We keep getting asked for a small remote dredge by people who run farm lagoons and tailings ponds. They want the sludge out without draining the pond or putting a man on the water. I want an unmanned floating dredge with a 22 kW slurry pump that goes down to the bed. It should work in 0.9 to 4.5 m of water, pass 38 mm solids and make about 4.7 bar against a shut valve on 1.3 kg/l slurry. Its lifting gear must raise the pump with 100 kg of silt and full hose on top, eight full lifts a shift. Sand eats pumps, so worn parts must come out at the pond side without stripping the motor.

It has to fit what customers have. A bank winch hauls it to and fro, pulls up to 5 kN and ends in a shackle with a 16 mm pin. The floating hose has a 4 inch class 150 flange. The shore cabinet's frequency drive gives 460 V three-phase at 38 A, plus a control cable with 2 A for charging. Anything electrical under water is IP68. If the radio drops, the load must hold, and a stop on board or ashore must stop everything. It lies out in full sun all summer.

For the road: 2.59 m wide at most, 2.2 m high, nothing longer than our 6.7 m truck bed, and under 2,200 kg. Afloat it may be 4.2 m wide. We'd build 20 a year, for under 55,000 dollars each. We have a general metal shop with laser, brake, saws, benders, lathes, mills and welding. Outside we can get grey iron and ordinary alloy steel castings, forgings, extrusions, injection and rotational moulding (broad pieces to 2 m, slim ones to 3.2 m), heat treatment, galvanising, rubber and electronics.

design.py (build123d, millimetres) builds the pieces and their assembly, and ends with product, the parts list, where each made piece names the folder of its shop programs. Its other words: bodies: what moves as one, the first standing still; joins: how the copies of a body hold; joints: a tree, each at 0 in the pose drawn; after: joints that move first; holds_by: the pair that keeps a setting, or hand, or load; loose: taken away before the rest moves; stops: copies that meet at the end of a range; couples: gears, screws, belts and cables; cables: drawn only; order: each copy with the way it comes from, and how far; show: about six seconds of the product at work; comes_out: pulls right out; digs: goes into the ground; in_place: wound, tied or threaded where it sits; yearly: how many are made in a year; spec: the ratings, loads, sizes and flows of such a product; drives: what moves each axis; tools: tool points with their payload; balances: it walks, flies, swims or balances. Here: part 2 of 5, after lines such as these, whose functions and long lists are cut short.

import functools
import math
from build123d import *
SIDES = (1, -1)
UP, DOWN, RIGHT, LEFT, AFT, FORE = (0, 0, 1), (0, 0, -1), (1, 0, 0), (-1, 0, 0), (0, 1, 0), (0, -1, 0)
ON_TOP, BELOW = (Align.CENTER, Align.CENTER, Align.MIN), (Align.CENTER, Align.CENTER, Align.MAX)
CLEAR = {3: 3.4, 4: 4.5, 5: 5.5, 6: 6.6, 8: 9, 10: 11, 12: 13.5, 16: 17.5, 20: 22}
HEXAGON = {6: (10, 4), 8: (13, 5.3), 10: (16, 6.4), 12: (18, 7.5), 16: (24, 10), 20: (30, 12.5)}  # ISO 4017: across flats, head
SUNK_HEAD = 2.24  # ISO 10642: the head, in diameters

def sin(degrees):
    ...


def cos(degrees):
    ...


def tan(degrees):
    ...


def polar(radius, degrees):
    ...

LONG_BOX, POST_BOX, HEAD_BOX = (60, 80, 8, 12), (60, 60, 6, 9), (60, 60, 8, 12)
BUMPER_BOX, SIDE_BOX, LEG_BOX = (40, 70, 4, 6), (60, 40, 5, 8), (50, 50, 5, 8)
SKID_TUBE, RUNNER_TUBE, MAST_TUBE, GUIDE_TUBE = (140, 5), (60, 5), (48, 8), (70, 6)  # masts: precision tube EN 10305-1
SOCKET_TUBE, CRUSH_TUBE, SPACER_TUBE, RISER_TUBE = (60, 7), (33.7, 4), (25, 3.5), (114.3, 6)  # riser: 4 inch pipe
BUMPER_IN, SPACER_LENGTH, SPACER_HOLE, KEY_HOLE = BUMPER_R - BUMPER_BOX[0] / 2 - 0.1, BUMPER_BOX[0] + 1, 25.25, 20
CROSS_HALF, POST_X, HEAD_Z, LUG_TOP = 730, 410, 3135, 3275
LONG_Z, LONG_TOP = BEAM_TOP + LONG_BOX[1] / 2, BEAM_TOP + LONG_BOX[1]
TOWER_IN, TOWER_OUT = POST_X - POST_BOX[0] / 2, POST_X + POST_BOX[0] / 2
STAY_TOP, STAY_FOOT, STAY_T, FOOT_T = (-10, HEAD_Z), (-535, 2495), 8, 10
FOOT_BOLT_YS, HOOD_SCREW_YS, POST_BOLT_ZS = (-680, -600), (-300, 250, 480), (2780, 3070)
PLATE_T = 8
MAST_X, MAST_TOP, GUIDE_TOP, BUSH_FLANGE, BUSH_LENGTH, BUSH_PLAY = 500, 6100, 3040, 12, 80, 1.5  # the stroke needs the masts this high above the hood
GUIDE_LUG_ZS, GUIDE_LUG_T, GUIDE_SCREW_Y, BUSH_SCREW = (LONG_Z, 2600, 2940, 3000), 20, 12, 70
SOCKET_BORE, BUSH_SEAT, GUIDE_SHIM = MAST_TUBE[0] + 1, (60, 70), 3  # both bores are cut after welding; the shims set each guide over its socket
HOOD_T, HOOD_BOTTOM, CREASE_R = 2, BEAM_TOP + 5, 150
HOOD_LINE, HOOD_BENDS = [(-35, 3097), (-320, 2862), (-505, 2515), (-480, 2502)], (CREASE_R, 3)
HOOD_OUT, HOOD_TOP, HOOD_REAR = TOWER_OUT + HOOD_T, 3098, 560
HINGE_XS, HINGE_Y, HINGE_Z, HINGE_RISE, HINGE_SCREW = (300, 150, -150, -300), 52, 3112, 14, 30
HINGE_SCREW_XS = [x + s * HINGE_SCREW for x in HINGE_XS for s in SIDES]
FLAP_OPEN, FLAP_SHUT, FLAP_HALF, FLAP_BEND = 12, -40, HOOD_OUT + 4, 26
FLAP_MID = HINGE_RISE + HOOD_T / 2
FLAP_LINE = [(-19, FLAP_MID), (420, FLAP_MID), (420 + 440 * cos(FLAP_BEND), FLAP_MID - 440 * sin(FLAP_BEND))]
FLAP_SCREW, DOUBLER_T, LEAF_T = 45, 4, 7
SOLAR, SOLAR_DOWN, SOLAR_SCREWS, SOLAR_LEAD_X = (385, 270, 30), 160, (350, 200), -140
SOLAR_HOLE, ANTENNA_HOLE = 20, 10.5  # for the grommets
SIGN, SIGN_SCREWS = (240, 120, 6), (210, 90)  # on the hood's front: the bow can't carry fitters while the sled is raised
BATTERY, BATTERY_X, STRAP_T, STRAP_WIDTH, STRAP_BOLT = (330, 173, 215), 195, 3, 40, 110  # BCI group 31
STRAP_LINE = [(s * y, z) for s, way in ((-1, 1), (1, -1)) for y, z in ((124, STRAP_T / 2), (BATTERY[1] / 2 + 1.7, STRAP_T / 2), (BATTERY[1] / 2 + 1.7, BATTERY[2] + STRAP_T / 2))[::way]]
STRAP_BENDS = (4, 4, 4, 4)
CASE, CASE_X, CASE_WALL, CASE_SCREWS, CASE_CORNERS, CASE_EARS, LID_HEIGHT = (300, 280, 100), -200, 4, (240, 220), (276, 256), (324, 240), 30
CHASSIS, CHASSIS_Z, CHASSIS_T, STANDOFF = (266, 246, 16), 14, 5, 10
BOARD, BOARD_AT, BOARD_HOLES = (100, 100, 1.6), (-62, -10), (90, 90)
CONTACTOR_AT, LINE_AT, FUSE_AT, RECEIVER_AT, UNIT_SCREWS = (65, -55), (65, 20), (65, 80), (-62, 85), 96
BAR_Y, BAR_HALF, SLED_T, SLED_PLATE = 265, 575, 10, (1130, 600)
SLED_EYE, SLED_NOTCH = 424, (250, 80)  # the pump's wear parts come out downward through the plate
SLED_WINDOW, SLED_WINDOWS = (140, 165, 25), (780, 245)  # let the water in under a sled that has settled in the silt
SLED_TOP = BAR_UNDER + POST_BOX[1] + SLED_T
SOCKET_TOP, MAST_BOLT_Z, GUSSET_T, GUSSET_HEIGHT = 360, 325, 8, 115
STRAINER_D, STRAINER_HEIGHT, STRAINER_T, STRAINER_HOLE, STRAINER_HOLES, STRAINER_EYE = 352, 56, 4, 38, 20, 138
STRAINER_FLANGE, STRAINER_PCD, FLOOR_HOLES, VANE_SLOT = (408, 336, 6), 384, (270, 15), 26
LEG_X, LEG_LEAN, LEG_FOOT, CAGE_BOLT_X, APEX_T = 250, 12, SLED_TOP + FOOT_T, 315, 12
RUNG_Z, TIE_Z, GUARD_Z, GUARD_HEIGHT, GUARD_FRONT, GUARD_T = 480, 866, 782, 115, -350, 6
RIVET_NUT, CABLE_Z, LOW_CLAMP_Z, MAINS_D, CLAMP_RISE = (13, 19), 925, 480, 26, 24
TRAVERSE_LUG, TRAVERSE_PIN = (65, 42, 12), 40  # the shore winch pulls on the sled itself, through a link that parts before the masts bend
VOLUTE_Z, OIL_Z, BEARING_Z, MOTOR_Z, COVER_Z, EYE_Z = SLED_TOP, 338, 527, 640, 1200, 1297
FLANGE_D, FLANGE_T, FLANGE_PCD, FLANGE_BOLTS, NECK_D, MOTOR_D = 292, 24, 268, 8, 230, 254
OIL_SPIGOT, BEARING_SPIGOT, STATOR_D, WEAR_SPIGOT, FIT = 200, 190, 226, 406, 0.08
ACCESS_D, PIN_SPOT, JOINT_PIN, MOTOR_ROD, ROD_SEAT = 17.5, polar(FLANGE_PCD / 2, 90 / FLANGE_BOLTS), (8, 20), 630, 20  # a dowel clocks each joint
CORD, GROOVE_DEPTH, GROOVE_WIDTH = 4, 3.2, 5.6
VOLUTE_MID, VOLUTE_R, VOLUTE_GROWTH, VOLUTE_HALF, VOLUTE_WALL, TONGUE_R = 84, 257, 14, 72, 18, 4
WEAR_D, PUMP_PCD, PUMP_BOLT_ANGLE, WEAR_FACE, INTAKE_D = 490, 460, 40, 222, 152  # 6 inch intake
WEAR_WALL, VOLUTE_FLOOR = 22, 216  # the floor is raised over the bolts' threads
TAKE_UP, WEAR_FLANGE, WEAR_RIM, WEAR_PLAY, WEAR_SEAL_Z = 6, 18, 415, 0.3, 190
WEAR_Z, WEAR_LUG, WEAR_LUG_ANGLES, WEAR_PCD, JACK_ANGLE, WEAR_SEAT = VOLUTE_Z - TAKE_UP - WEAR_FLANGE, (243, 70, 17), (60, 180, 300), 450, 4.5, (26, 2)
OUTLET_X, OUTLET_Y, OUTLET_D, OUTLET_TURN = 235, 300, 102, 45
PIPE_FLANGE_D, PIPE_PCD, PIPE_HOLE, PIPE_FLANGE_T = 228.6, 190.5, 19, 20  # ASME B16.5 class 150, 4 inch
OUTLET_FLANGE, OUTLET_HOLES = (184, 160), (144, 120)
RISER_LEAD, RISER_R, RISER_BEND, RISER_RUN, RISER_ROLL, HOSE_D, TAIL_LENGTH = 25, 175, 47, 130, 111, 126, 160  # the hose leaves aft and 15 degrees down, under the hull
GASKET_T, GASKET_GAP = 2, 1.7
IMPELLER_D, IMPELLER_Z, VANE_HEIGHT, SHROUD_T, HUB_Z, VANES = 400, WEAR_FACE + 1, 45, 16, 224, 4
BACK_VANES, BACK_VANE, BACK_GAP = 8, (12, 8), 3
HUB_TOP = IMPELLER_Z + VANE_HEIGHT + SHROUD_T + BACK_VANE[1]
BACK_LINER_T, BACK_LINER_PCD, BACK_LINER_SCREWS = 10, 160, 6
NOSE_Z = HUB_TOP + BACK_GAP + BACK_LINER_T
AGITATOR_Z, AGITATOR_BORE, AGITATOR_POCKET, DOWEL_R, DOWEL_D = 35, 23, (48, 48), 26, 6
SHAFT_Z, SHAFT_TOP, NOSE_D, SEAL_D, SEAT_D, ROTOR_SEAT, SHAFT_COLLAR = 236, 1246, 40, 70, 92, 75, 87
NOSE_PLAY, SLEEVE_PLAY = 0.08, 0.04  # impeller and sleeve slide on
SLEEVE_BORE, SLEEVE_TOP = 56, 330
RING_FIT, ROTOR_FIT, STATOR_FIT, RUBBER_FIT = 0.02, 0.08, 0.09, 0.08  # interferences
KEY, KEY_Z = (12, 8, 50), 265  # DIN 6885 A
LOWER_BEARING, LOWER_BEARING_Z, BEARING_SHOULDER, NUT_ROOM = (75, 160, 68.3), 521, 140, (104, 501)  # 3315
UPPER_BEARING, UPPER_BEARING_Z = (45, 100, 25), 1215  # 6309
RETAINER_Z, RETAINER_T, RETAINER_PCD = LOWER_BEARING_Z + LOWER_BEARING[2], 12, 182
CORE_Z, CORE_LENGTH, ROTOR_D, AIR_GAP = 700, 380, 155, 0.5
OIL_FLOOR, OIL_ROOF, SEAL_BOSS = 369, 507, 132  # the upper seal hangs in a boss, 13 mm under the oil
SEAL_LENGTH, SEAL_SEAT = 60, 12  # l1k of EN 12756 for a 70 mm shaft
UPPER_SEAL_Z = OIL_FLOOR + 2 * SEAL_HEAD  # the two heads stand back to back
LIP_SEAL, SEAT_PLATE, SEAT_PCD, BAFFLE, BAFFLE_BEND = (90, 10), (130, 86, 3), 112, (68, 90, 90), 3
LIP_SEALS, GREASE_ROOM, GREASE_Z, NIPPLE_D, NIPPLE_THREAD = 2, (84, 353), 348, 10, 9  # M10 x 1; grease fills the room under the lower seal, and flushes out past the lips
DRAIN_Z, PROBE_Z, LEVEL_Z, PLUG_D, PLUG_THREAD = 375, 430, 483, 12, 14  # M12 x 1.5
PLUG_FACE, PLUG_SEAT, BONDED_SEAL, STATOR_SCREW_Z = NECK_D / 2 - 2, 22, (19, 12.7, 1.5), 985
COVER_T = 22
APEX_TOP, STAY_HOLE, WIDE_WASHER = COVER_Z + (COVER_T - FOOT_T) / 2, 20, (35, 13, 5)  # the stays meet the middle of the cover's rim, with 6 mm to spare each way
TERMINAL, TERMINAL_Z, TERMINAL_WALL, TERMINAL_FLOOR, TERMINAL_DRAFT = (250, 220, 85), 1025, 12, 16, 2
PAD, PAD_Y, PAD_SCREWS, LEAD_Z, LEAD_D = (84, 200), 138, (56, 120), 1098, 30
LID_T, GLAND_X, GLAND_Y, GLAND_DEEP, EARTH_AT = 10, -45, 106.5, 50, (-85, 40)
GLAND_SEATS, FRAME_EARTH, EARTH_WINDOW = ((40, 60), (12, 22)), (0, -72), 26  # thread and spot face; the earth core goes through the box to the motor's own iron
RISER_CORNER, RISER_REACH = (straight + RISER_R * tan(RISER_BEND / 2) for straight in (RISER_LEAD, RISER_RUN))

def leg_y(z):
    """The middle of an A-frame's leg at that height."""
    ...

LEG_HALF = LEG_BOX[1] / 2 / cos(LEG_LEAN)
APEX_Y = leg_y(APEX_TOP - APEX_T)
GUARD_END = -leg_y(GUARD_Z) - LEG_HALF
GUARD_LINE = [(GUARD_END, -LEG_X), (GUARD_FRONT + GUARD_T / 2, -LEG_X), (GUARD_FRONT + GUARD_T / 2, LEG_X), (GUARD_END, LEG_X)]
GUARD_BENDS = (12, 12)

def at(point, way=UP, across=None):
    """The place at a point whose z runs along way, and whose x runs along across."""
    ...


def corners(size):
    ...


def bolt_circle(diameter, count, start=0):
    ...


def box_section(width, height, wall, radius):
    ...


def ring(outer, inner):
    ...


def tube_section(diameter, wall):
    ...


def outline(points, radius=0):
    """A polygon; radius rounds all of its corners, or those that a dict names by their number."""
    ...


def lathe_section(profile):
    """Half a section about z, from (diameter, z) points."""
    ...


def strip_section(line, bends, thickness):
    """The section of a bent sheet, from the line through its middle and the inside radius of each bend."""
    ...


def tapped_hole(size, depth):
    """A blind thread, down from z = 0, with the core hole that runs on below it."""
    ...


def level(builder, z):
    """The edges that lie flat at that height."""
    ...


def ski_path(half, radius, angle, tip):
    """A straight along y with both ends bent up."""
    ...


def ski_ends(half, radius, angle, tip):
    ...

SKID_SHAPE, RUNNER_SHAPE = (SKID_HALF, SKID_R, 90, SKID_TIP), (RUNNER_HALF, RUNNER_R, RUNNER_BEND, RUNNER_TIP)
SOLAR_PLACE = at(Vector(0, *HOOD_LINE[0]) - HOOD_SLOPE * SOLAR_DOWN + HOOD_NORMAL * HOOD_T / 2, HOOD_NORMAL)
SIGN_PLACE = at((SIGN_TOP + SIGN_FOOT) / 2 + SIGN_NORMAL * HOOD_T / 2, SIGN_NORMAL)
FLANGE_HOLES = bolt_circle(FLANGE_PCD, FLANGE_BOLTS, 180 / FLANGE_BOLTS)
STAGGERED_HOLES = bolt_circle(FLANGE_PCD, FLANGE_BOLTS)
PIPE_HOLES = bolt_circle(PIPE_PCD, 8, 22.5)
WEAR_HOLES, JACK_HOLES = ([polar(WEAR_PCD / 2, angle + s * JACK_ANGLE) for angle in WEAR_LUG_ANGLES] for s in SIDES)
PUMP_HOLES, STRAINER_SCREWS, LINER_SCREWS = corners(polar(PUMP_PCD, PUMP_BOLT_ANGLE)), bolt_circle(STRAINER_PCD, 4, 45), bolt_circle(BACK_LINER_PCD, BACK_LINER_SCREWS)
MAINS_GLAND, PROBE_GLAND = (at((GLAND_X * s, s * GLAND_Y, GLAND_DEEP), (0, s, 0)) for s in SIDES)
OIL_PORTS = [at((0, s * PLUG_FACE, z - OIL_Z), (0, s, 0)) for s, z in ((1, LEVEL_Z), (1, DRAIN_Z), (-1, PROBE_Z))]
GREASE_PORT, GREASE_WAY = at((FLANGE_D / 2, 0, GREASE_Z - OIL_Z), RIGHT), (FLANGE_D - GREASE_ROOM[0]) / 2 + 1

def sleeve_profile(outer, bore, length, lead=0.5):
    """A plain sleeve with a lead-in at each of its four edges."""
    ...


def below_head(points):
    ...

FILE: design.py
def make_hood_front():
    with BuildPart() as front:
        extrude(Plane.YZ * strip_section(below_head(HOOD_LINE), HOOD_BENDS, HOOD_T), TOWER_OUT, both=True)
        place = Pos(0, 0, -HEAD_Z) * SOLAR_PLACE
        with Locations(*[place * Pos(x, y) for x, y in corners(SOLAR_SCREWS)]):
            Hole(CLEAR[6] / 2, 5)
        with Locations(place * Pos(SOLAR_LEAD_X, 0)):
            Hole(SOLAR_HOLE / 2, 5)
        with Locations(*[Pos(0, 0, -HEAD_Z) * SIGN_PLACE * Pos(x, y) for x, y in corners(SIGN_SCREWS)]):
            Hole(CLEAR[4] / 2, 5)
    return front.part


def side_panel(edge, radii, way):
    """The panels of a side meet behind the guide tube, notched for its lugs, so that each slides off along way"""
    with BuildPart() as panel:
        with BuildSketch():
            add(outline(below_head([*edge, (way, HOOD_BOTTOM), (way, HOOD_TOP)]), radii))
            with Locations(*below_head([(0, z) for z in GUIDE_LUG_ZS])):
                RectangleRounded(70, GUIDE_LUG_T + 6, 2, mode=Mode.SUBTRACT)
            with Locations(*below_head([(y, LONG_Z) for y in HOOD_SCREW_YS if y * way > 0] + [(way * GUIDE_SCREW_Y, z) for z in POST_BOLT_ZS])):
                Circle(CLEAR[6] / 2, mode=Mode.SUBTRACT)
        extrude(amount=HOOD_T)
    return panel.part


def make_hood_side():
    top, crease, hem = HOOD_LINE[:3]
    toe = FOOT_BOLT_YS[0] - 30
    edge = [(top[0] - 1, HOOD_TOP), (crease[0] - 1, crease[1] + 1), (hem[0] - 2, hem[1] - 1), (-575, LONG_TOP - 15), (toe, LONG_TOP - 15), (toe, HOOD_BOTTOM)]
    with BuildPart() as side:
        add(side_panel(edge, {1: CREASE_R + HOOD_T, 3: 20, 4: 8, 5: 8}, -1))
        with Locations(*below_head([(y, LONG_Z) for y in FOOT_BOLT_YS])):
            Hole(CLEAR[8] / 2)
    return side.part


def make_rear_panel():
    """The shut flap lies on the short slope behind its top."""
    shut = lambda run: (HINGE_Y + run * cos(FLAP_SHUT) - HINGE_RISE * sin(FLAP_SHUT), HINGE_Z + run * sin(FLAP_SHUT) + HINGE_RISE * cos(FLAP_SHUT))
    with BuildPart() as panel:
        add(side_panel([(60, HOOD_TOP), shut(45), shut(105), (HOOD_REAR, HOOD_BOTTOM)], {3: 8}, 1))
    return panel.part


def make_flap():
    """Drawn about its hinge."""
    with BuildPart() as flap:
        extrude(Plane.YZ * strip_section(FLAP_LINE, (CREASE_R,), HOOD_T), FLAP_HALF, both=True)
        with Locations(*[(x, FLAP_SCREW, FLAP_MID) for x in HINGE_SCREW_XS]):
            Hole(CLEAR[6] / 2, 5)
    return flap.part


def make_flap_doubler():
    """Under the flap, it carries the hinges' torque to where the cheeks are deep"""
    half = TOWER_OUT - 4
    with BuildPart() as doubler:
        extrude(outline([(-half, 20), (half, 20), (half, 150), (-half, 150)], 8), DOUBLER_T)
        with Locations(*[(x, FLAP_SCREW) for x in HINGE_SCREW_XS]):
            Hole(CLEAR[6] / 2)
    return doubler.part


def make_flap_cheek():
    crease = (FLAP_LINE[1][0] - HOOD_T / 2 * tan(FLAP_BEND / 2), HINGE_RISE)
    tip = (crease[0] + 435 * cos(FLAP_BEND), HINGE_RISE - 435 * sin(FLAP_BEND))
    with BuildPart() as cheek:
        extrude(outline([(85, HINGE_RISE), crease, tip, (708, -219), (150, -35)], {1: CREASE_R, 3: 20, 4: 20}), HOOD_T)
    return cheek.part


# ---- Electrics

def make_battery_strap():
    with BuildPart() as strap:
        extrude(Plane.YZ * strip_section(STRAP_LINE, STRAP_BENDS, STRAP_T), STRAP_WIDTH / 2, both=True)
        with GridLocations(0, 2 * STRAP_BOLT, 1, 2):
            Hole(CLEAR[8] / 2, 10)
    return strap.part


BOARD_SCREWS = [(BOARD_AT[0] + x, BOARD_AT[1] + y) for x, y in corners(BOARD_HOLES)]
CHASSIS_SCREWS = [(x + s * UNIT_SCREWS / 2, y) for x, y in (CONTACTOR_AT, LINE_AT, FUSE_AT, RECEIVER_AT) for s in SIDES]


def make_battery_stop():
    with BuildPart() as stop:
        extrude(outline([(-60, 0), (60, 0), (60, 25), (-60, 25)], {2: 8, 3: 8}), PLATE_T)
    return stop.part


def make_chassis():
    with BuildPart() as chassis:
        with BuildSketch():
            RectangleRounded(*CHASSIS)
        extrude(amount=CHASSIS_T)
        for diameter, places in ((CLEAR[4], corners(CASE_SCREWS)), (4.2, BOARD_SCREWS), (4, CHASSIS_SCREWS)):
            with Locations(*places):
                Hole(diameter / 2)
    return chassis.part


def make_hoist_board():
    with BuildPart() as board:
        Box(*BOARD, align=(Align.CENTER, Align.CENTER, Align.MIN))
        with Locations(*corners(BOARD_HOLES)):
            Hole(3.2 / 2)
    return board.part


# ---- Sled

def make_runner():
    with BuildPart() as runner:
        sweep(ski_ends(*RUNNER_SHAPE)[1] * tube_section(*RUNNER_TUBE), ski_path(*RUNNER_SHAPE))
    return runner.part


def make_runner_cap():
    with BuildPart() as cap:
        extrude(ring(RUNNER_TUBE[0] - 4, 10), STRAINER_T)
    return cap.part


def make_side_rail():
    with BuildPart() as rail:
        extrude(Plane.XZ * box_section(*SIDE_BOX), SLED_PLATE[1] / 2, both=True)
    return rail.part


def make_cross_bar():
    with BuildPart() as bar:
        extrude(Plane.YZ * box_section(*POST_BOX), BAR_HALF, both=True)
        with GridLocations(2 * CAGE_BOLT_X, 0, 2, 1):
            Hole(SPACER_HOLE / 2)
    return bar.part


def make_traverse_lug():
    length, height, thickness = TRAVERSE_LUG
    with BuildPart() as lug:
        extrude(outline([(0, -height / 2), (length, -height / 2), (length, height / 2), (0, height / 2)], {1: 20, 2: 20}), thickness)
        with Locations((TRAVERSE_PIN, 0)):
            Hole(CLEAR[10] / 2)
    return lug.part


def make_cage_spacer():
    with BuildPart() as spacer:
        extrude(tube_section(*SPACER_TUBE), POST_BOX[1])
    return spacer.part


def make_sled_plate():
    reach, width = SLED_NOTCH
    with BuildPart() as plate:
        with BuildSketch():
            RectangleRounded(*SLED_PLATE, 12)
            Circle(SLED_EYE / 2, mode=Mode.SUBTRACT)
            with PolarLocations(reach / 2, len(WEAR_LUG_ANGLES), WEAR_LUG_ANGLES[0]):
                RectangleRounded(reach, width, 14, mode=Mode.SUBTRACT)
            with Locations(*corners(SLED_WINDOWS)):
                RectangleRounded(*SLED_WINDOW, mode=Mode.SUBTRACT)
        extrude(amount=SLED_T)
        for diameter, places in ((CLEAR[12], PUMP_HOLES), (CLEAR[16], corners((2 * CAGE_BOLT_X, 2 * BAR_Y))), (14, [(s * MAST_X, 0) for s in SIDES])):
            with Locations(*places):
                Hole(diameter / 2)
    return plate.part


def make_mast_socket():
    with BuildPart() as socket:
        extrude(ring(SOCKET_TUBE[0], SOCKET_BORE), SOCKET_TOP - SLED_TOP)
        with Locations(at((0, 0, MAST_BOLT_Z - SLED_TOP), AFT)):
            Hole(12.5 / 2)
    return socket.part


def make_socket_gusset():
    with BuildPart() as gusset:
        extrude(outline([(0, 0), (185, 0), (185, 12), (30, GUSSET_HEIGHT), (0, GUSSET_HEIGHT)]), GUSSET_T)
    return gusset.part


def make_inner_gusset():
    with BuildPart() as gusset:
        extrude(outline([(0, 0), (160, 0), (160, GUSSET_HEIGHT), (0, GUSSET_HEIGHT)], {2: 20}), GUSSET_T)
    return gusset.part


STRAINER_SEAM = 0.4  # degrees left open for the weld


def make_strainer_ring():
    with BuildPart() as strainer:
        with BuildSketch(Plane.XZ):
            with Locations(((STRAINER_D - STRAINER_T) / 2, 0)):
                Rectangle(STRAINER_T, STRAINER_HEIGHT)
        revolve(axis=Axis.Z, revolution_arc=360 - STRAINER_SEAM)
        with Locations(*[at((x, y, 0), (x, y, 0), UP) for x, y in bolt_circle(STRAINER_D, STRAINER_HOLES, 180 / STRAINER_HOLES)]):
            Hole(STRAINER_HOLE / 2, 10)
    return strainer.part


def vane_camber(k):
    """The line through one of the agitator's three vanes."""
    with BuildLine(mode=Mode.PRIVATE) as camber:
        ThreePointArc(polar(24, 120 * k), polar(58, 120 * k - 8), polar(90, 120 * k - 24))
    return camber.wire()


def make_strainer_floor():
    """The agitator's vanes work below it; lined up with the slots, they let the strainer down."""
    with BuildPart() as floor:
        with BuildSketch():
            Circle(STRAINER_D / 2 + 5)
            Circle(STRAINER_EYE / 2, mode=Mode.SUBTRACT)
            for k in range(3):
                SlotArc(vane_camber(k), VANE_SLOT, mode=Mode.SUBTRACT)
            with Locations(*bolt_circle(*FLOOR_HOLES)):
                Circle(STRAINER_HOLE / 2, mode=Mode.SUBTRACT)
        extrude(amount=STRAINER_T)
    return floor.part


def make_strainer_flange():
    with BuildPart() as flange:
        extrude(ring(*STRAINER_FLANGE[:2]), STRAINER_FLANGE[2])
        with Locations(*STRAINER_SCREWS):
            Hole(CLEAR[8] / 2)
    return flange.part


LEG_LENGTH = (APEX_TOP - APEX_T - LEG_FOOT) / cos(LEG_LEAN)
RUNG_HALF = leg_y(RUNG_Z) - LEG_HALF


def make_leg():
    """Cut parallel at both ends, so that it leans toward +y; the hole in its outer face vents it, and takes the tie bar's rivet nut."""
    with BuildPart() as leg:
        extrude(Pos(0, 0, -20) * box_section(*LEG_BOX), LEG_LENGTH + 40)
        for z, keep in ((0, Keep.TOP), (LEG_LENGTH, Keep.BOTTOM)):
            split(bisect_by=Plane((0, 0, z), z_dir=(0, -sin(LEG_LEAN), cos(LEG_LEAN))), keep=keep)
        with Locations(at((0, -LEG_BOX[1] / 2, (TIE_Z - LEG_FOOT) / cos(LEG_LEAN)), FORE)):
            Hole(RIVET_NUT[0] / 2, 10)
    return leg.part


def make_rung():
    with BuildPart() as rung:
        extrude(Plane.XZ * box_section(*LEG_BOX), RUNG_HALF + 20, both=True)
        for s in SIDES:
            split(bisect_by=Plane((0, s * RUNG_HALF, 0), z_dir=(0, s * cos(LEG_LEAN), sin(LEG_LEAN))), keep=Keep.BOTTOM)
        with Locations((0, 0, -LEG_BOX[1] / 2)):
            Hole(6, 10)  # galvanising vent
    return rung.part


def make_leg_foot():
    with BuildPart() as foot:
        extrude(outline([(-36, -35), (92, -35), (92, 35), (-36, 35)], 8), FOOT_T)
        with Locations((CAGE_BOLT_X - LEG_X, 0), (0, 0)):  # the second drains the leg in the zinc bath
            Hole(CLEAR[16] / 2)
    return foot.part


def make_apex_plate():
    with BuildPart() as plate:
        with BuildSketch():
            RectangleRounded(70, 2 * APEX_Y + 70, 8)
        extrude(amount=APEX_T)
        with GridLocations(0, 2 * APEX_Y, 1, 2):
            Hole(12 / 2)
    return plate.part


def make_pump_stay():
    """Is pushed against the rim of the pump's cover, then clamped on its A-frame: it holds the pump sideways, and leaves its height free."""
    half, nose = APEX_Y + 35, FLANGE_D / 2 - 18
    with BuildPart() as stay:
        with BuildSketch():
            add(outline([(nose, -half), (LEG_X + 35, -half), (LEG_X + 35, half), (nose, half)], 8))
            Circle(FLANGE_D / 2 + 0.1, mode=Mode.SUBTRACT)
        extrude(amount=FOOT_T)
        with Locations(*[(LEG_X, s * APEX_Y) for s in SIDES]):
            Hole(STAY_HOLE / 2)
    return stay.part


def make_tie_bar():
    with BuildPart() as bar:
        with BuildSketch():
            RectangleRounded(2 * LEG_X + LEG_BOX[0], 40, 5)
        extrude(amount=FOOT_T)
        with GridLocations(2 * LEG_X, 0, 2, 1):
            Hole(CLEAR[10] / 2)
    return bar.part


def make_guard():
    """Its x runs up the sled; both ends are cut to the lean of the legs."""
    longer = [(y + 20 * (y == GUARD_END), z) for y, z in GUARD_LINE]
    with BuildPart() as guard:
        extrude(Plane.YZ * strip_section(longer, GUARD_BENDS, GUARD_T), GUARD_HEIGHT / 2, both=True)
        split(bisect_by=Plane((0, GUARD_END, 0), z_dir=(-sin(LEG_LEAN), cos(LEG_LEAN), 0)), keep=Keep.BOTTOM)
    return guard.part


def riser_path():
    """Each end stops 4 mm short of its flange's face, for the weld."""
    run, rise = polar(RISER_REACH - 4, RISER_BEND)
    with BuildLine(Plane.YZ) as path:
        FilletPolyline((4, 0), (RISER_CORNER, 0), (RISER_CORNER + run, rise), radius=RISER_R)
    return path.wire()


def make_riser():
    with BuildPart() as riser:
        sweep(at((0, 4, 0), AFT) * tube_section(*RISER_TUBE), riser_path())
    return riser.part


def pipe_flange_face(bore, hole=PIPE_HOLE):
    with BuildSketch() as face:
        add(ring(PIPE_FLANGE_D, bore))
        with Locations(*PIPE_HOLES):
            Circle(hole / 2, mode=Mode.SUBTRACT)
    return face.sketch


def outlet_face(bore):
    with BuildSketch() as face:
        RectangleRounded(*OUTLET_FLANGE, 20)
        Circle(bore / 2, mode=Mode.SUBTRACT)
        with Locations(*corners(OUTLET_HOLES)):
            Circle(CLEAR[16] / 2, mode=Mode.SUBTRACT)
    return face.sketch


def make_outlet_flange():
    with BuildPart() as flange:
        extrude(outlet_face(RISER_TUBE[0] + 0.3), PIPE_FLANGE_T)
    return flange.part


def make_outlet_gasket():
    with BuildPart() as gasket:
        extrude(outlet_face(RISER_TUBE[0]), GASKET_T)
    return gasket.part


def make_riser_flange():
    with BuildPart() as flange:
        extrude(pipe_flange_face(RISER_TUBE[0] + 0.3, 16), PIPE_FLANGE_T)  # M16
    return flange.part


def make_riser_gasket():
    with BuildPart() as gasket:
        extrude(pipe_flange_face(RISER_TUBE[0]), GASKET_T)
    return gasket.part


# ---- Pump

def spigot(diameter, root, tip):
    """From its root to its tip: a spigot with an O-ring groove in the middle and a lead-in."""
    d, middle, way = diameter - FIT, (root + tip) / 2, math.copysign(1, tip - root)
    first, second = middle - way * GROOVE_WIDTH / 2, middle + way * GROOVE_WIDTH / 2
    return [(d, root), (d, first), (diameter - 2 * GROOVE_DEPTH, first), (diameter - 2 * GROOVE_DEPTH, second), (d, second), (d, tip - way), (d - 2, tip)]


def spool_outside(height):
    """From the bottom up: two flanges with turned backs, and the cast neck between them."""
    lower = [(FLANGE_D, 0), (FLANGE_D, FLANGE_T), (NECK_D + 14, FLANGE_T), (NECK_D + 14, FLANGE_T + 3), (NECK_D, FLANGE_T + 10)]
    return lower + [(d, height - z) for d, z in lower[::-1]]


OIL_HEIGHT, BEARING_HEIGHT, MOTOR_HEIGHT = BEARING_Z - OIL_Z, MOTOR_Z - BEARING_Z, COVER_Z - MOTOR_Z
OIL_NOSE, BEARING_NOSE, SPIGOT = NOSE_Z - OIL_Z, OIL_ROOF - BEARING_Z, 20
THROAT_D, WINDING_ROOM = SEAL_D + 4, 200
LIP_BORE = [(d, z - OIL_Z) for d, z in ((LIP_SEAL[0] + 2, NOSE_Z), (LIP_SEAL[0], NOSE_Z + 1), (LIP_SEAL[0], NOSE_Z + LIP_SEALS * LIP_SEAL[1]), (GREASE_ROOM[0], NOSE_Z + LIP_SEALS * LIP_SEAL[1]),
                                        GREASE_ROOM, (THROAT_D, GREASE_ROOM[1]))]
OIL_BORE = [(BEARING_SPIGOT + 2, OIL_HEIGHT), (BEARING_SPIGOT, OIL_HEIGHT - 1), (BEARING_SPIGOT, OIL_FLOOR - OIL_Z), (SEAT_D + 2, OIL_FLOOR - OIL_Z), (SEAT_D, OIL_FLOOR - OIL_Z - 1),
            (SEAT_D, OIL_FLOOR - OIL_Z - SEAL_SEAT), (THROAT_D, OIL_FLOOR - OIL_Z - SEAL_SEAT)]
BEARING_BORE = [(WINDING_ROOM, BEARING_HEIGHT + SPIGOT), (WINDING_ROOM, RETAINER_Z - BEARING_Z), (LOWER_BEARING[1] + 2, RETAINER_Z - BEARING_Z), (LOWER_BEARING[1], RETAINER_Z - BEARING_Z - 1),
                *[(d, z - BEARING_Z) for d, z in ((LOWER_BEARING[1], LOWER_BEARING_Z), (BEARING_SHOULDER, LOWER_BEARING_Z), (BEARING_SHOULDER, LOWER_BEARING_Z - 3), (NUT_ROOM[0], LOWER_BEARING_Z - 3), NUT_ROOM, (THROAT_D, NUT_ROOM[1]))]]
BOSS_END = UPPER_SEAL_Z - BEARING_Z
SEAL_BOSS_OUTSIDE = [(SEAL_BOSS - 2, BOSS_END), (SEAL_BOSS, BOSS_END + 1), (SEAL_BOSS, BEARING_NOSE)]
BEARING_SEAL_BORE = [(SEAT_D + 2, BOSS_END), (SEAT_D, BOSS_END + 1), (SEAT_D, BOSS_END + SEAL_SEAT), (THROAT_D, BOSS_END + SEAL_SEAT)]
STATOR_STOP, STATOR_STOP_D = CORE_Z + CORE_LENGTH - MOTOR_Z, 214
MOTOR_OUTSIDE = [(FLANGE_D, 0), (FLANGE_D, FLANGE_T), (MOTOR_D + 10, FLANGE_T + 4), (MOTOR_D, FLANGE_T + 12)]
MOTOR_LOWER_BORE = [(STATOR_D + 2, 0), (STATOR_D, 1), (STATOR_D, STATOR_STOP), (STATOR_STOP_D, STATOR_STOP)]
MOTOR_UPPER_BORE = [(STATOR_D + 2, MOTOR_HEIGHT), (STATOR_D, MOTOR_HEIGHT - 1), (STATOR_D, MOTOR_HEIGHT - SPIGOT - 4), (STATOR_STOP_D, MOTOR_HEIGHT - SPIGOT - 4)]
COVER_SEAT = UPPER_BEARING_Z - COVER_Z
COVER_DOME = [(NECK_D, COVER_T), (NECK_D, COVER_T + 3), (NECK_D - 6, 58), (NECK_D - 16, 68), (NECK_D - 40, 74), (110, 80), (96, 87), (94, EYE_Z - COVER_Z)]
COVER_BORE = [(WINDING_ROOM, -SPIGOT), (WINDING_ROOM, COVER_SEAT - 5), (UPPER_BEARING[1] + 2, COVER_SEAT - 5), (UPPER_BEARING[1], COVER_SEAT - 4),
              (UPPER_BEARING[1], COVER_SEAT + 35), (0, COVER_SEAT + 35)]
COVER_HOLLOW = [(194, 0), (190, 48), (174, 56), (146, 56), (134, 50), (130, 0)]  # cored, for even walls
LOCK_THREAD, LOCK_NUT_HEIGHT = (LOWER_BEARING_Z - 19, LOWER_BEARING_Z - 3), 17  # M75 x 2
THREAD_RELIEF, CLIP_GROOVE = (LOWER_BEARING[0] - 3, LOCK_THREAD[1], 4), (42.5, UPPER_BEARING_Z + UPPER_BEARING[2], 1.85)  # diameter, height, width; DIN 471
NOSE_SEAT, SLEEVE_SEAT, LOWER_SEAT, CORE_SEAT, UPPER_SEAT = NOSE_D - NOSE_PLAY, SLEEVE_BORE - SLEEVE_PLAY, LOWER_BEARING[0] + RING_FIT, ROTOR_SEAT + ROTOR_FIT, UPPER_BEARING[0] + RING_FIT
SHAFT_LOWER = [(d, z - SHAFT_Z) for d, z in [
    (NOSE_D - 2, SHAFT_Z), (NOSE_SEAT, SHAFT_Z + 1), (NOSE_SEAT, HUB_TOP + 1), (SLEEVE_BORE - 2, HUB_TOP + 1), (SLEEVE_SEAT, HUB_TOP + 2), (SLEEVE_SEAT, SLEEVE_TOP),
    (SEAL_D - 2, SLEEVE_TOP), (SEAL_D, SLEEVE_TOP + 2), (SEAL_D, LOCK_THREAD[0]), (LOWER_BEARING[0] - 3, LOCK_THREAD[0]),
    (LOWER_BEARING[0], LOCK_THREAD[0] + 1.5), (LOWER_BEARING[0], LOCK_THREAD[1] + 1), (LOWER_SEAT, LOWER_BEARING_Z), (LOWER_SEAT, RETAINER_Z), (SHAFT_COLLAR - 2, RETAINER_Z), (SHAFT_COLLAR, RETAINER_Z + 1)]]
SHAFT_UPPER = [(d, z - SHAFT_Z) for d, z in [
    (UPPER_BEARING[0] - 2, SHAFT_TOP), (UPPER_SEAT, SHAFT_TOP - 1), (UPPER_SEAT, UPPER_BEARING_Z), (60, UPPER_BEARING_Z), (62, UPPER_BEARING_Z - 1), (62, CORE_Z + CORE_LENGTH + 12),
    (CORE_SEAT, CORE_Z + CORE_LENGTH + 1), (CORE_SEAT, CORE_Z), (SHAFT_COLLAR - 2, CORE_Z), (SHAFT_COLLAR, CORE_Z - 1)]]
VOLUTE_EARS = ((280, 80), (287, 140), (295, 195), (304, 250), (316, 300))  # to sling and to clamp it by


def volute_body(inset):
    """Four quarter turns, each wider than the last, and the outlet on a tangent; z = 0 is the parting."""
    half, shift = VOLUTE_HALF - inset, VOLUTE_GROWTH / 2
    with BuildPart() as body:
        Box(4 * shift, 4 * shift, 2 * half)
        for k, centre in enumerate(((-shift, shift), (-shift, -shift), (shift, -shift), (shift, shift))):
            rim = VOLUTE_R + k * VOLUTE_GROWTH - inset
            section = outline([(0, -half), (rim - half * tan(2), -half), (rim, 0), (rim - half * tan(2), half), (0, half)], {1: 60 - inset, 3: 60 - inset})
            revolve(Pos(*centre) * Rot(0, 0, 90 * k) * (Plane.XZ * section), Axis((*centre, 0), UP), 90)
        with BuildSketch(at((OUTLET_X, shift, 0), AFT)):
            Circle(OUTLET_D / 2 + (0 if inset else VOLUTE_WALL - 1))
        extrude(amount=OUTLET_Y - shift + (60 if inset else -5))
    return body.part


def volute_passage():
    floor, bottom = VOLUTE_FLOOR - VOLUTE_Z - VOLUTE_MID, -VOLUTE_HALF
    with BuildPart() as passage:
        add(volute_body(VOLUTE_WALL))
        revolve(lathe_section([(0, bottom), (WEAR_PCD + 24 + 2 * (floor - bottom), bottom), (WEAR_PCD + 24, floor), (0, floor)]), Axis.Z, mode=Mode.SUBTRACT)
        fillet(passage.edges().filter_by(GeomType.BSPLINE).sort_by_distance((OUTLET_X - OUTLET_D / 2, OUTLET_Y / 2, 0))[:2], TONGUE_R)
    return passage.part


def volute_outside(stock=0):
    """The casting's outer body, with that much stock on the faces that are machined."""
    top, bottom, lean = OIL_Z - VOLUTE_Z - VOLUTE_MID, -VOLUTE_MID, 2 * tan(2)
    with BuildPart() as body:
        add(volute_body(0))
        revolve(lathe_section([(0, bottom - stock), (WEAR_D - stock * lean, bottom - stock), (WEAR_D + 60 * lean, bottom + 60), (0, bottom + 60)]), Axis.Z)
        revolve(lathe_section([(0, top + stock), (FLANGE_D + 4 - stock * lean, top + stock), (FLANGE_D + 4 + 20 * lean, top - 20), (0, top - 20)]), Axis.Z)
        wide, half, face, back = OUTLET_FLANGE[0] / 2, OUTLET_FLANGE[1] / 2, OUTLET_Y + stock / 2, OUTLET_Y - FLANGE_T
        crown = [(face + stock / 2, 0)] if stock else []  # as cast, the face has draft both ways
        flange = outline([(back, -half), (face, -half), *crown, (face, half), (back, half), (back - 1.5, 0)])
        with BuildPart(mode=Mode.ADD):
            extrude(Plane.YZ.offset(OUTLET_X) * flange, wide + 2, both=True)
            extrude(at((OUTLET_X, back - 2, 0), AFT) * outline([(-wide, -half), (wide, -half), (wide + 1.5, 0), (wide, half), (-wide, half), (-wide - 1.5, 0)], dict.fromkeys((0, 1, 3, 4), 20)), 40, mode=Mode.INTERSECT)
        with BuildSketch():
            for radius, angle in VOLUTE_EARS:
                with PolarLocations(radius - 12, 1, angle):
                    SlotOverall(56, 32)
        extrude(amount=9, both=True, taper=2)
    return body.part

def make_volute():
    top, bottom = OIL_Z - VOLUTE_Z - VOLUTE_MID, -VOLUTE_MID
    with BuildPart() as volute:
        add(volute_outside())
        add(volute_passage(), mode=Mode.SUBTRACT)
        revolve(lathe_section([(0, bottom), (WEAR_SPIGOT + 2, bottom), (WEAR_SPIGOT, bottom + 1), (WEAR_SPIGOT, 0), (0, 0)]), Axis.Z, mode=Mode.SUBTRACT)
        revolve(lathe_section([(0, top), (OIL_SPIGOT + 2, top), (OIL_SPIGOT, top - 1), (OIL_SPIGOT, 0), (0, 0)]), Axis.Z, mode=Mode.SUBTRACT)
        for spots, depth in ((PUMP_HOLES, 24), (WEAR_HOLES, 25 + TAKE_UP)):
            with Locations(*[Rot(0, 0, -OUTLET_TURN) * at((x, y, bottom), DOWN) for x, y in spots]):
                add(tapped_hole(12, depth), mode=Mode.SUBTRACT)
        with Locations(*[(x, y, top) for x, y in FLANGE_HOLES]):
            add(tapped_hole(10, 18), mode=Mode.SUBTRACT)
        with Locations(Rot(0, 0, -OUTLET_TURN) * Pos(*PIN_SPOT, top)):
            Hole(JOINT_PIN[0] / 2, JOINT_PIN[1] / 2)
        with Locations(*[at((OUTLET_X + x, OUTLET_Y, z), AFT) for x, z in corners(OUTLET_HOLES)]):
            Hole(16 / 2, FLANGE_T + 4)  # M16, for the riser's bolts
        with Locations(*[(*polar(*ear), 9) for ear in VOLUTE_EARS]):
            Hole(CLEAR[8] / 2, 19)
    return volute.part


WEAR_HEIGHT, WEAR_SLIDE, WEAR_GROOVE = WEAR_FACE - WEAR_Z, WEAR_SPIGOT - WEAR_PLAY, (WEAR_SPIGOT - 2 * GROOVE_DEPTH, WEAR_SEAL_Z - WEAR_Z - GROOVE_WIDTH / 2)
WEAR_UNDER, WEAR_HOLLOW = WEAR_HEIGHT - WEAR_WALL, WEAR_SPIGOT - 2 * WEAR_WALL
WEAR_MOUTH = [(INTAKE_D, WEAR_HEIGHT), (INTAKE_D + 2, WEAR_UNDER + 8), (INTAKE_D + 16, WEAR_UNDER), (WEAR_HOLLOW - 24, WEAR_UNDER), (WEAR_HOLLOW - 4, WEAR_UNDER - 10), (WEAR_HOLLOW, 0)]


def wear_lugs():
    reach, width, height = WEAR_LUG
    with BuildPart() as lugs:
        with BuildSketch():
            with PolarLocations(reach - 28, len(WEAR_LUG_ANGLES), WEAR_LUG_ANGLES[0]):
                RectangleRounded(56, width, 10)
        extrude(amount=height, taper=2)
    return lugs.part


def make_wear_plate():
    rim = [(WEAR_RIM, 0), (WEAR_RIM - 1, WEAR_FLANGE), (WEAR_SLIDE, WEAR_FLANGE), (WEAR_SLIDE, WEAR_HEIGHT - 1), (WEAR_SLIDE - 2, WEAR_HEIGHT)]
    with BuildPart() as plate:
        revolve(lathe_section(rim + WEAR_MOUTH), Axis.Z)
        add(wear_lugs())
        extrude(Plane.XY.offset(WEAR_GROOVE[1]) * ring(WEAR_RIM, WEAR_GROOVE[0]), GROOVE_WIDTH, mode=Mode.SUBTRACT)
        with Locations(*[at((x, y, 0), DOWN) for x, y in WEAR_HOLES]):
            CounterBoreHole(CLEAR[12] / 2, WEAR_SEAT[0] / 2, WEAR_SEAT[1], WEAR_FLANGE)
        with Locations(*JACK_HOLES):
            Hole(12 / 2, WEAR_FLANGE)
        with Locations(*[at((x, y, 0), DOWN) for x, y in STRAINER_SCREWS]):
            add(tapped_hole(8, 17), mode=Mode.SUBTRACT)
    return plate.part


def make_back_liner():
    """Covers the volute's roof and the oil chamber's nose, and keeps the lip seals in; it is as wide as the impeller, and comes out the same way."""
    with BuildPart() as liner:
        extrude(ring(IMPELLER_D, SEAL_D + 2), BACK_LINER_T)
        with Locations(*[(x, y, BACK_LINER_T) for x, y in LINER_SCREWS]):
            CounterSinkHole(CLEAR[8] / 2, SUNK_HEAD * 8 / 2, counter_sink_angle=90)
    return liner.part


SHAFT_SLEEVE = (SEAL_D, SLEEVE_BORE, SLEEVE_TOP - HUB_TOP, 1)


def make_shaft_sleeve():
    """Hardened and ground; the lips run on it, and the impeller clamps it against the shaft's shoulder."""
    with BuildPart() as sleeve:
        revolve(lathe_section(sleeve_profile(*SHAFT_SLEEVE)), Axis.Z)
    return sleeve.part


def impeller_body(stock=0):
    """Semi-open, with vanes swept back from a turn to the left; those on its back relieve bearing and seal. z = 0 is the underside of the shroud."""
    eye, back = HUB_Z - IMPELLER_Z - VANE_HEIGHT, HUB_TOP - IMPELLER_Z - VANE_HEIGHT
    with BuildPart() as impeller:
        hub, lean = [(78, -10), (98, 0), (IMPELLER_D, 0), (IMPELLER_D - 1.2, SHROUD_T), (90, SHROUD_T)], 2 * tan(4)
        revolve(lathe_section([(0, eye - stock), (74 - stock * lean, eye - stock), *hub, (89.5 - stock * lean, back + stock), (0, back + stock)]), Axis.Z)
        for k in range(VANES):
            turn = k * 360 / VANES
            with BuildSketch(Plane(origin=(0, 0, 0), x_dir=RIGHT, z_dir=DOWN)):
                with BuildLine(mode=Mode.PRIVATE) as camber:
                    ThreePointArc(polar(84, turn), polar(131, turn + 50), polar(IMPELLER_D / 2 - 12, turn + 90))
                SlotArc(camber.wire(), 18)
            extrude(amount=VANE_HEIGHT + stock, taper=1.5)
        with BuildSketch(Plane.XY.offset(SHROUD_T)):
            with PolarLocations(IMPELLER_D / 2 - 82, BACK_VANES, 180 / BACK_VANES):
                SlotOverall(158, BACK_VANE[0])
        extrude(amount=BACK_VANE[1] + stock, taper=3)
    return impeller.part


def make_impeller():
    eye, back = HUB_Z - IMPELLER_Z - VANE_HEIGHT, HUB_TOP - IMPELLER_Z - VANE_HEIGHT
    with BuildPart() as impeller:
        add(impeller_body())
        revolve(lathe_section([(0, eye), (NOSE_D + 1, eye), (NOSE_D, eye + 0.5), (NOSE_D, back - 0.5), (NOSE_D + 1, back), (0, back)]), Axis.Z, mode=Mode.SUBTRACT)
        with BuildSketch(Plane.XY.offset(eye)):
            Rectangle(KEYWAY_TO, KEY[0], align=(Align.MIN, Align.CENTER))
        extrude(amount=back - eye, mode=Mode.SUBTRACT)
        with Locations((-DOWEL_R, 0, eye)):
            Hole(DOWEL_D / 2 + 0.1, 12)
        with Locations(*BALANCE_HOLES):
            Hole(8 / 2)  # let the air out from behind the shroud
    return impeller.part


KEYWAY_TO, BALANCE_HOLES = NOSE_D / 2 + 3.3, bolt_circle(250, VANES)
AGITATOR_HEIGHT, PILOT = HUB_Z - AGITATOR_Z, 10


def agitator_body(stock=0):
    top = AGITATOR_HEIGHT + (PILOT + stock if stock else 0)
    with BuildPart() as agitator:
        revolve(lathe_section([(0, 0), (75, 0), (75 - 2 * top * tan(1.5), top), (0, top)]), Axis.Z)
        for k in range(3):
            with BuildSketch():
                SlotArc(vane_camber(k), 18)
            extrude(amount=40, taper=2)
    return agitator.part


def make_agitator():
    with BuildPart() as agitator:
        add(agitator_body())
        revolve(Pos(0, 0, AGITATOR_HEIGHT) * lathe_section([(0, 0), (NOSE_D - 0.1, 0), (NOSE_D - 0.1, PILOT - 0.5), (NOSE_D - 1.1, PILOT), (0, PILOT)]), Axis.Z)
        Hole(AGITATOR_BORE / 2)
        Hole(AGITATOR_POCKET[0] / 2, AGITATOR_POCKET[1])
        with Locations((-DOWEL_R, 0, AGITATOR_HEIGHT)):
            Hole(DOWEL_D / 2, 10)
    return agitator.part


def make_pump_shaft():
    with BuildPart() as shaft:
        revolve(lathe_section([(0, 0), *SHAFT_LOWER, *SHAFT_UPPER[::-1], (0, SHAFT_TOP - SHAFT_Z)]), Axis.Z)
        for diameter, z, width in (THREAD_RELIEF, CLIP_GROOVE):
            extrude(Plane.XY.offset(z - SHAFT_Z) * ring(diameter + 10, diameter), width, mode=Mode.SUBTRACT)
        with BuildSketch(at((NOSE_D / 2 - 5, 0, KEY_Z - SHAFT_Z), RIGHT, UP)):
            SlotOverall(KEY[2], KEY[0])
        extrude(amount=6, mode=Mode.SUBTRACT)
        with Locations(at((0, 0, 0), DOWN)):
            add(tapped_hole(20, 30), mode=Mode.SUBTRACT)
    return shaft.part


def flange_holes(height, lower, upper):
    """Of a spool: for its own screws below, with a way for each through the flange above; M10 above; and for the dowel of each joint."""
    with BuildPart() as cutters:
        for diameter, z, spots in ((CLEAR[10], -1, lower), (ACCESS_D, height - FLANGE_T - 1, lower), (10, height - FLANGE_T - 1, upper)):
            with Locations(*[(x, y, z) for x, y in spots]):
                Cylinder(diameter / 2, FLANGE_T + 2, align=ON_TOP)
        for diameter, z, length in ((JOINT_PIN[0] + 0.2, 0, JOINT_PIN[1] + 4), (JOINT_PIN[0], height, JOINT_PIN[1])):
            with Locations((*PIN_SPOT, z)):
                Cylinder(diameter / 2, length)
    return cutters.part


def make_oil_chamber():
    """Filled to the upper plug and drained by the lower, as it stands. Each lower screw is driven through a hole in the upper flange."""
    with BuildPart() as chamber:
        revolve(lathe_section(spigot(OIL_SPIGOT, 0, OIL_NOSE)[::-1] + spool_outside(OIL_HEIGHT) + OIL_BORE + LIP_BORE[::-1]), Axis.Z)
        add(flange_holes(OIL_HEIGHT, FLANGE_HOLES, STAGGERED_HOLES), mode=Mode.SUBTRACT)
        with Locations(*[(x, y, OIL_FLOOR - OIL_Z) for x, y in SEAT_SCREWS]):
            add(tapped_hole(6, 10), mode=Mode.SUBTRACT)
        with Locations(*[at((x, y, OIL_NOSE), DOWN) for x, y in LINER_SCREWS]):
            add(tapped_hole(8, 18), mode=Mode.SUBTRACT)
        with Locations(GREASE_PORT):
            Hole(NIPPLE_D / 2, NIPPLE_THREAD)
            Cylinder((NIPPLE_D - 1) / 2, GREASE_WAY, align=BELOW, mode=Mode.SUBTRACT)
        for port in OIL_PORTS:
            with Locations(port):
                Cylinder(PLUG_SEAT / 2, 12, align=ON_TOP, mode=Mode.SUBTRACT)
                Hole(PLUG_D / 2, PLUG_THREAD)
                Cylinder((PLUG_D - 1.5) / 2, abs(port.position.Y) - BEARING_SPIGOT / 2 + 2, align=BELOW, mode=Mode.SUBTRACT)
    return chamber.part


SEAT_SCREWS = bolt_circle(SEAT_PCD, 3, 90)


def seat_retainer_flat():
    """The ring and its two arms, as far as they stay flat."""
    with BuildSketch() as flat:
        add(ring(*SEAT_PLATE[:2]))
        for turn in (0, 180):
            add(Rot(0, 0, turn) * outline([(SEAT_PCD / 2, -20), (BAFFLE[1], -20), (BAFFLE[1], 0), (SEAT_PCD / 2, 0)], {1: 8}))
        with Locations(*SEAT_SCREWS):
            Circle(CLEAR[6] / 2, mode=Mode.SUBTRACT)
    return flat.sketch


def make_seat_retainer():
    """Holds the lower seal's seat down against the slurry; its two baffles keep the oil from swirling away from the upper seal."""
    (inner, outer, height), thickness = BAFFLE, SEAT_PLATE[2]
    upright = BAFFLE_BEND + thickness / 2
    baffle = Plane.YZ.offset(inner) * strip_section([(-5, thickness / 2), (upright, thickness / 2), (upright, height)], (BAFFLE_BEND,), thickness)
    with BuildPart() as retainer:
        extrude(seat_retainer_flat(), thickness)
        for turn in (0, 180):
            extrude(Rot(0, 0, turn) * baffle, outer - inner)
    return retainer.part


def make_bearing_housing():
    with BuildPart() as housing:
        outside = SEAL_BOSS_OUTSIDE + spigot(BEARING_SPIGOT, 0, BEARING_NOSE)[::-1] + spool_outside(BEARING_HEIGHT) + spigot(STATOR_D, BEARING_HEIGHT, BEARING_HEIGHT + SPIGOT)
        revolve(lathe_section(outside + BEARING_BORE + BEARING_SEAL_BORE[::-1]), Axis.Z)
        add(flange_holes(BEARING_HEIGHT, STAGGERED_HOLES, FLANGE_HOLES), mode=Mode.SUBTRACT)
        with Locations(*[(x, y, RETAINER_Z - BEARING_Z) for x, y in bolt_circle(RETAINER_PCD, 4)]):
            add(tapped_hole(8, 16), mode=Mode.SUBTRACT)
    return housing.part


def make_bearing_retainer():
    with BuildPart() as retainer:
        extrude(ring(WINDING_ROOM - 2, BEARING_SHOULDER), RETAINER_T)
        with PolarLocations(RETAINER_PCD / 2, 4):
            Hole(CLEAR[8] / 2)
    return retainer.part


def terminal_pad(stock=0):
    """The raised seat for the terminal box, its ends drafted both ways from the parting at x = 0."""
    middle, (width, height) = TERMINAL_Z - MOTOR_Z, PAD
    with BuildPart() as pad:
        extrude(Plane.XZ.offset(100) * outline([(x, middle + s * (height / 2 + rise)) for s in SIDES for x, rise in ((s * width / 2, 0), (0, 2), (-s * width / 2, 0))]), PAD_Y - 100 + 2 * stock)
        if stock:
            extrude(outline([(-60, -PAD_Y - 0.3 * stock), (0, -PAD_Y - 1.1 * stock), (60, -PAD_Y - 0.3 * stock), (60, 0), (-60, 0)]), MOTOR_HEIGHT, mode=Mode.INTERSECT)
    return pad.part


def make_motor_housing():
    with BuildPart() as housing:
        revolve(lathe_section([(0, 0), *MOTOR_OUTSIDE, *[(d, MOTOR_HEIGHT - z) for d, z in MOTOR_OUTSIDE[::-1]], (0, MOTOR_HEIGHT)]), Axis.Z)
        add(terminal_pad())
        revolve(lathe_section([(0, 0), *MOTOR_LOWER_BORE, *MOTOR_UPPER_BORE[::-1], (0, MOTOR_HEIGHT)]), Axis.Z, mode=Mode.SUBTRACT)
        with Locations(*[(x, y, z) for x, y in FLANGE_HOLES for z in (0, MOTOR_HEIGHT)]):
            Hole(CLEAR[10] / 2, FLANGE_T + 16)
        with Locations(PIN_SPOT):
            Hole(JOINT_PIN[0] / 2 + 0.1, JOINT_PIN[1] / 2 + 2)
        with Locations(at((FRAME_EARTH[0], -PAD_Y, TERMINAL_Z - MOTOR_Z + FRAME_EARTH[1]), FORE)):
            add(tapped_hole(8, 14), mode=Mode.SUBTRACT)
        with Locations(*[at((x, -PAD_Y, TERMINAL_Z - MOTOR_Z + z), FORE) for x, z in corners(PAD_SCREWS)]):
            add(tapped_hole(8, 16), mode=Mode.SUBTRACT)
        with Locations(at((0, -PAD_Y, LEAD_Z - MOTOR_Z), FORE)):
            Hole(LEAD_D / 2, 40)
        with Locations(at((0, -PAD_Y, STATOR_SCREW_Z - MOTOR_Z), FORE)):
            Hole(10 / 2, 30)  # M10, for the stator's set screw; the pad's gasket covers it
    return housing.part


def make_motor_cover():
    with BuildPart() as cover:
        revolve(lathe_section(spigot(STATOR_D, 0, -SPIGOT)[::-1] + [(FLANGE_D, 0), (FLANGE_D, COVER_T), *COVER_DOME, (0, EYE_Z - COVER_Z)] + COVER_BORE[::-1]), Axis.Z)
        revolve(lathe_section(COVER_HOLLOW), Axis.Z, mode=Mode.SUBTRACT)
        with Locations(*FLANGE_HOLES):
            Hole(CLEAR[10] / 2, COVER_T + 1)
        with Locations((0, 0, EYE_Z - COVER_Z)):
            add(tapped_hole(16, 33), mode=Mode.SUBTRACT)
    return cover.part


def terminal_mouth(inset=0):
    """The opening of the terminal box, which leaves a boss in each corner."""
    with BuildSketch() as mouth:
        RectangleRounded(TERMINAL[0] - 2 * TERMINAL_WALL - 2 * inset, TERMINAL[1] - 2 * TERMINAL_WALL - 2 * inset, 40 - inset)
    return mouth.sketch


def terminal_body(stock=0):
    """Open toward +z."""
    lean = tan(TERMINAL_DRAFT)
    with BuildPart() as box:
        with BuildSketch(at((0, 0, TERMINAL[2] + stock), DOWN)):
            RectangleRounded(TERMINAL[0] + 2 * stock * lean, TERMINAL[1] + 2 * stock * lean, 22 + stock * lean)
        extrude(amount=TERMINAL[2] + 2 * stock, taper=TERMINAL_DRAFT)
        extrude(at((0, 0, TERMINAL[2] + stock), DOWN) * terminal_mouth(-stock * lean), TERMINAL[2] + stock - TERMINAL_FLOOR, taper=TERMINAL_DRAFT, mode=Mode.SUBTRACT)
        fillet(level(box, TERMINAL_FLOOR), 5)
    return box.part


LID_HOLES = corners((TERMINAL[0] - 31, TERMINAL[1] - 31))


def make_terminal_box():
    with BuildPart() as box:
        add(terminal_body())
        with Locations(*corners(PAD_SCREWS)):
            Hole(CLEAR[8] / 2, TERMINAL_FLOOR + 1)
        for diameter, spot in ((LEAD_D, (0, LEAD_Z - TERMINAL_Z)), (EARTH_WINDOW, FRAME_EARTH)):
            with Locations(spot):
                Hole(diameter / 2, TERMINAL_FLOOR + 1)
        with Locations(*[(x, y, TERMINAL[2]) for x, y in LID_HOLES]):
            add(tapped_hole(8, 16), mode=Mode.SUBTRACT)
        with Locations(*[(s * UNIT_SCREWS / 2, 0, TERMINAL_FLOOR) for s in SIDES]):
            add(tapped_hole(4, 7), mode=Mode.SUBTRACT)
        with Locations((*EARTH_AT, TERMINAL_FLOOR)):
            add(tapped_hole(6, 10), mode=Mode.SUBTRACT)
        for place, (thread, seat) in zip((MAINS_GLAND, PROBE_GLAND), GLAND_SEATS):
            with Locations(place):
                Cylinder(seat / 2, 6, align=ON_TOP, mode=Mode.SUBTRACT)
                Hole(thread / 2, TERMINAL_WALL + 3)
    return box.part


def terminal_lid_body(stock=0):
    with BuildPart() as lid:
        with BuildSketch(Plane.XY.offset(-stock)):
            RectangleRounded(TERMINAL[0] + 2 * stock * tan(2), TERMINAL[1] + 2 * stock * tan(2), 22 + stock * tan(2))
        extrude(amount=LID_T + stock, taper=2)
        with BuildSketch(Plane.XY.offset(LID_T)):
            RectangleRounded(170, 150, 30)
        extrude(amount=10, taper=45)
    return lid.part


def make_terminal_lid():
    with BuildPart() as lid:
        add(terminal_lid_body())
        with Locations(*LID_HOLES):
            Hole(CLEAR[8] / 2)
    return lid.part


def make_lid_gasket():
    with BuildPart() as gasket:
        with BuildSketch():
            RectangleRounded(*TERMINAL[:2], 22)
            add(terminal_mouth(), mode=Mode.SUBTRACT)
        extrude(amount=GASKET_T)
        with Locations(*LID_HOLES):
            Hole(CLEAR[8] / 2)
    return gasket.part


def make_pad_gasket():
    with BuildPart() as gasket:
        with BuildSketch():
            RectangleRounded(*PAD, 6)
        extrude(amount=GASKET_T)
        with Locations(*corners(PAD_SCREWS)):
            Hole(CLEAR[8] / 2)
        with Locations((0, LEAD_Z - TERMINAL_Z)):
            Hole(LEAD_D / 2)
        with Locations(FRAME_EARTH):
            Hole(EARTH_WINDOW / 2)
    return gasket.part


# ---- Bought parts, to their catalogue sizes

def turned(profile):
    with BuildPart() as part:
        revolve(lathe_section(profile), Axis.Z)
    return part.part


def hexagon(flats, height, bore=0):
    with BuildPart() as part:
        with BuildSketch():
            RegularPolygon(flats / 2, 6, major_radius=False)
        extrude(amount=height)
        if bore:
            Hole(bore / 2)
    return part.part


@functools.cache
def hex_bolt(size, length):
    with BuildPart() as bolt:
        add(hexagon(*HEXAGON[size]))
        Cylinder(size / 2, length, align=BELOW)
    return bolt.part


@functools.cache
def cap_screw(size, length):
    head, key = {6: (10, 5), 8: (13, 6), 10: (16, 8), 12: (18, 10), 16: (24, 14)}[size]
    with BuildPart() as screw:
        Cylinder(head / 2, size, align=ON_TOP)
        Cylinder(size / 2, length, align=BELOW)
        add(Pos(0, 0, 0.45 * size) * hexagon(key, size), mode=Mode.SUBTRACT)
    return screw.part


@functools.cache
def round_head(size, length):
    """Pan heads to M4, button heads above."""
    head, height, crown = {3: (5.6, 2.4, 3.2), 4: (8, 3.1, 4.6), 6: (10.5, 3.3, 4.6), 8: (14, 4.4, 6)}[size]
    with BuildPart() as screw:
        revolve(lathe_section([(0, -length), (size, -length), (size, 0), (head, 0), (head, 0.3 * height), (0.8 * head, 0.72 * height), (crown, height), (0, height)]), Axis.Z)
        add(Pos(0, 0, 0.45 * height) * hexagon(0.6 * size, height), mode=Mode.SUBTRACT)
    return screw.part


@functools.cache
def sunk_screw(size, length):
    head = SUNK_HEAD * size
    with BuildPart() as screw:
        revolve(lathe_section([(0, -length), (size, -length), (size, (size - head) / 2), (head, 0), (0, 0)]), Axis.Z)
        add(Pos(0, 0, -0.4 * size) * hexagon(0.625 * size, size), mode=Mode.SUBTRACT)
    return screw.part
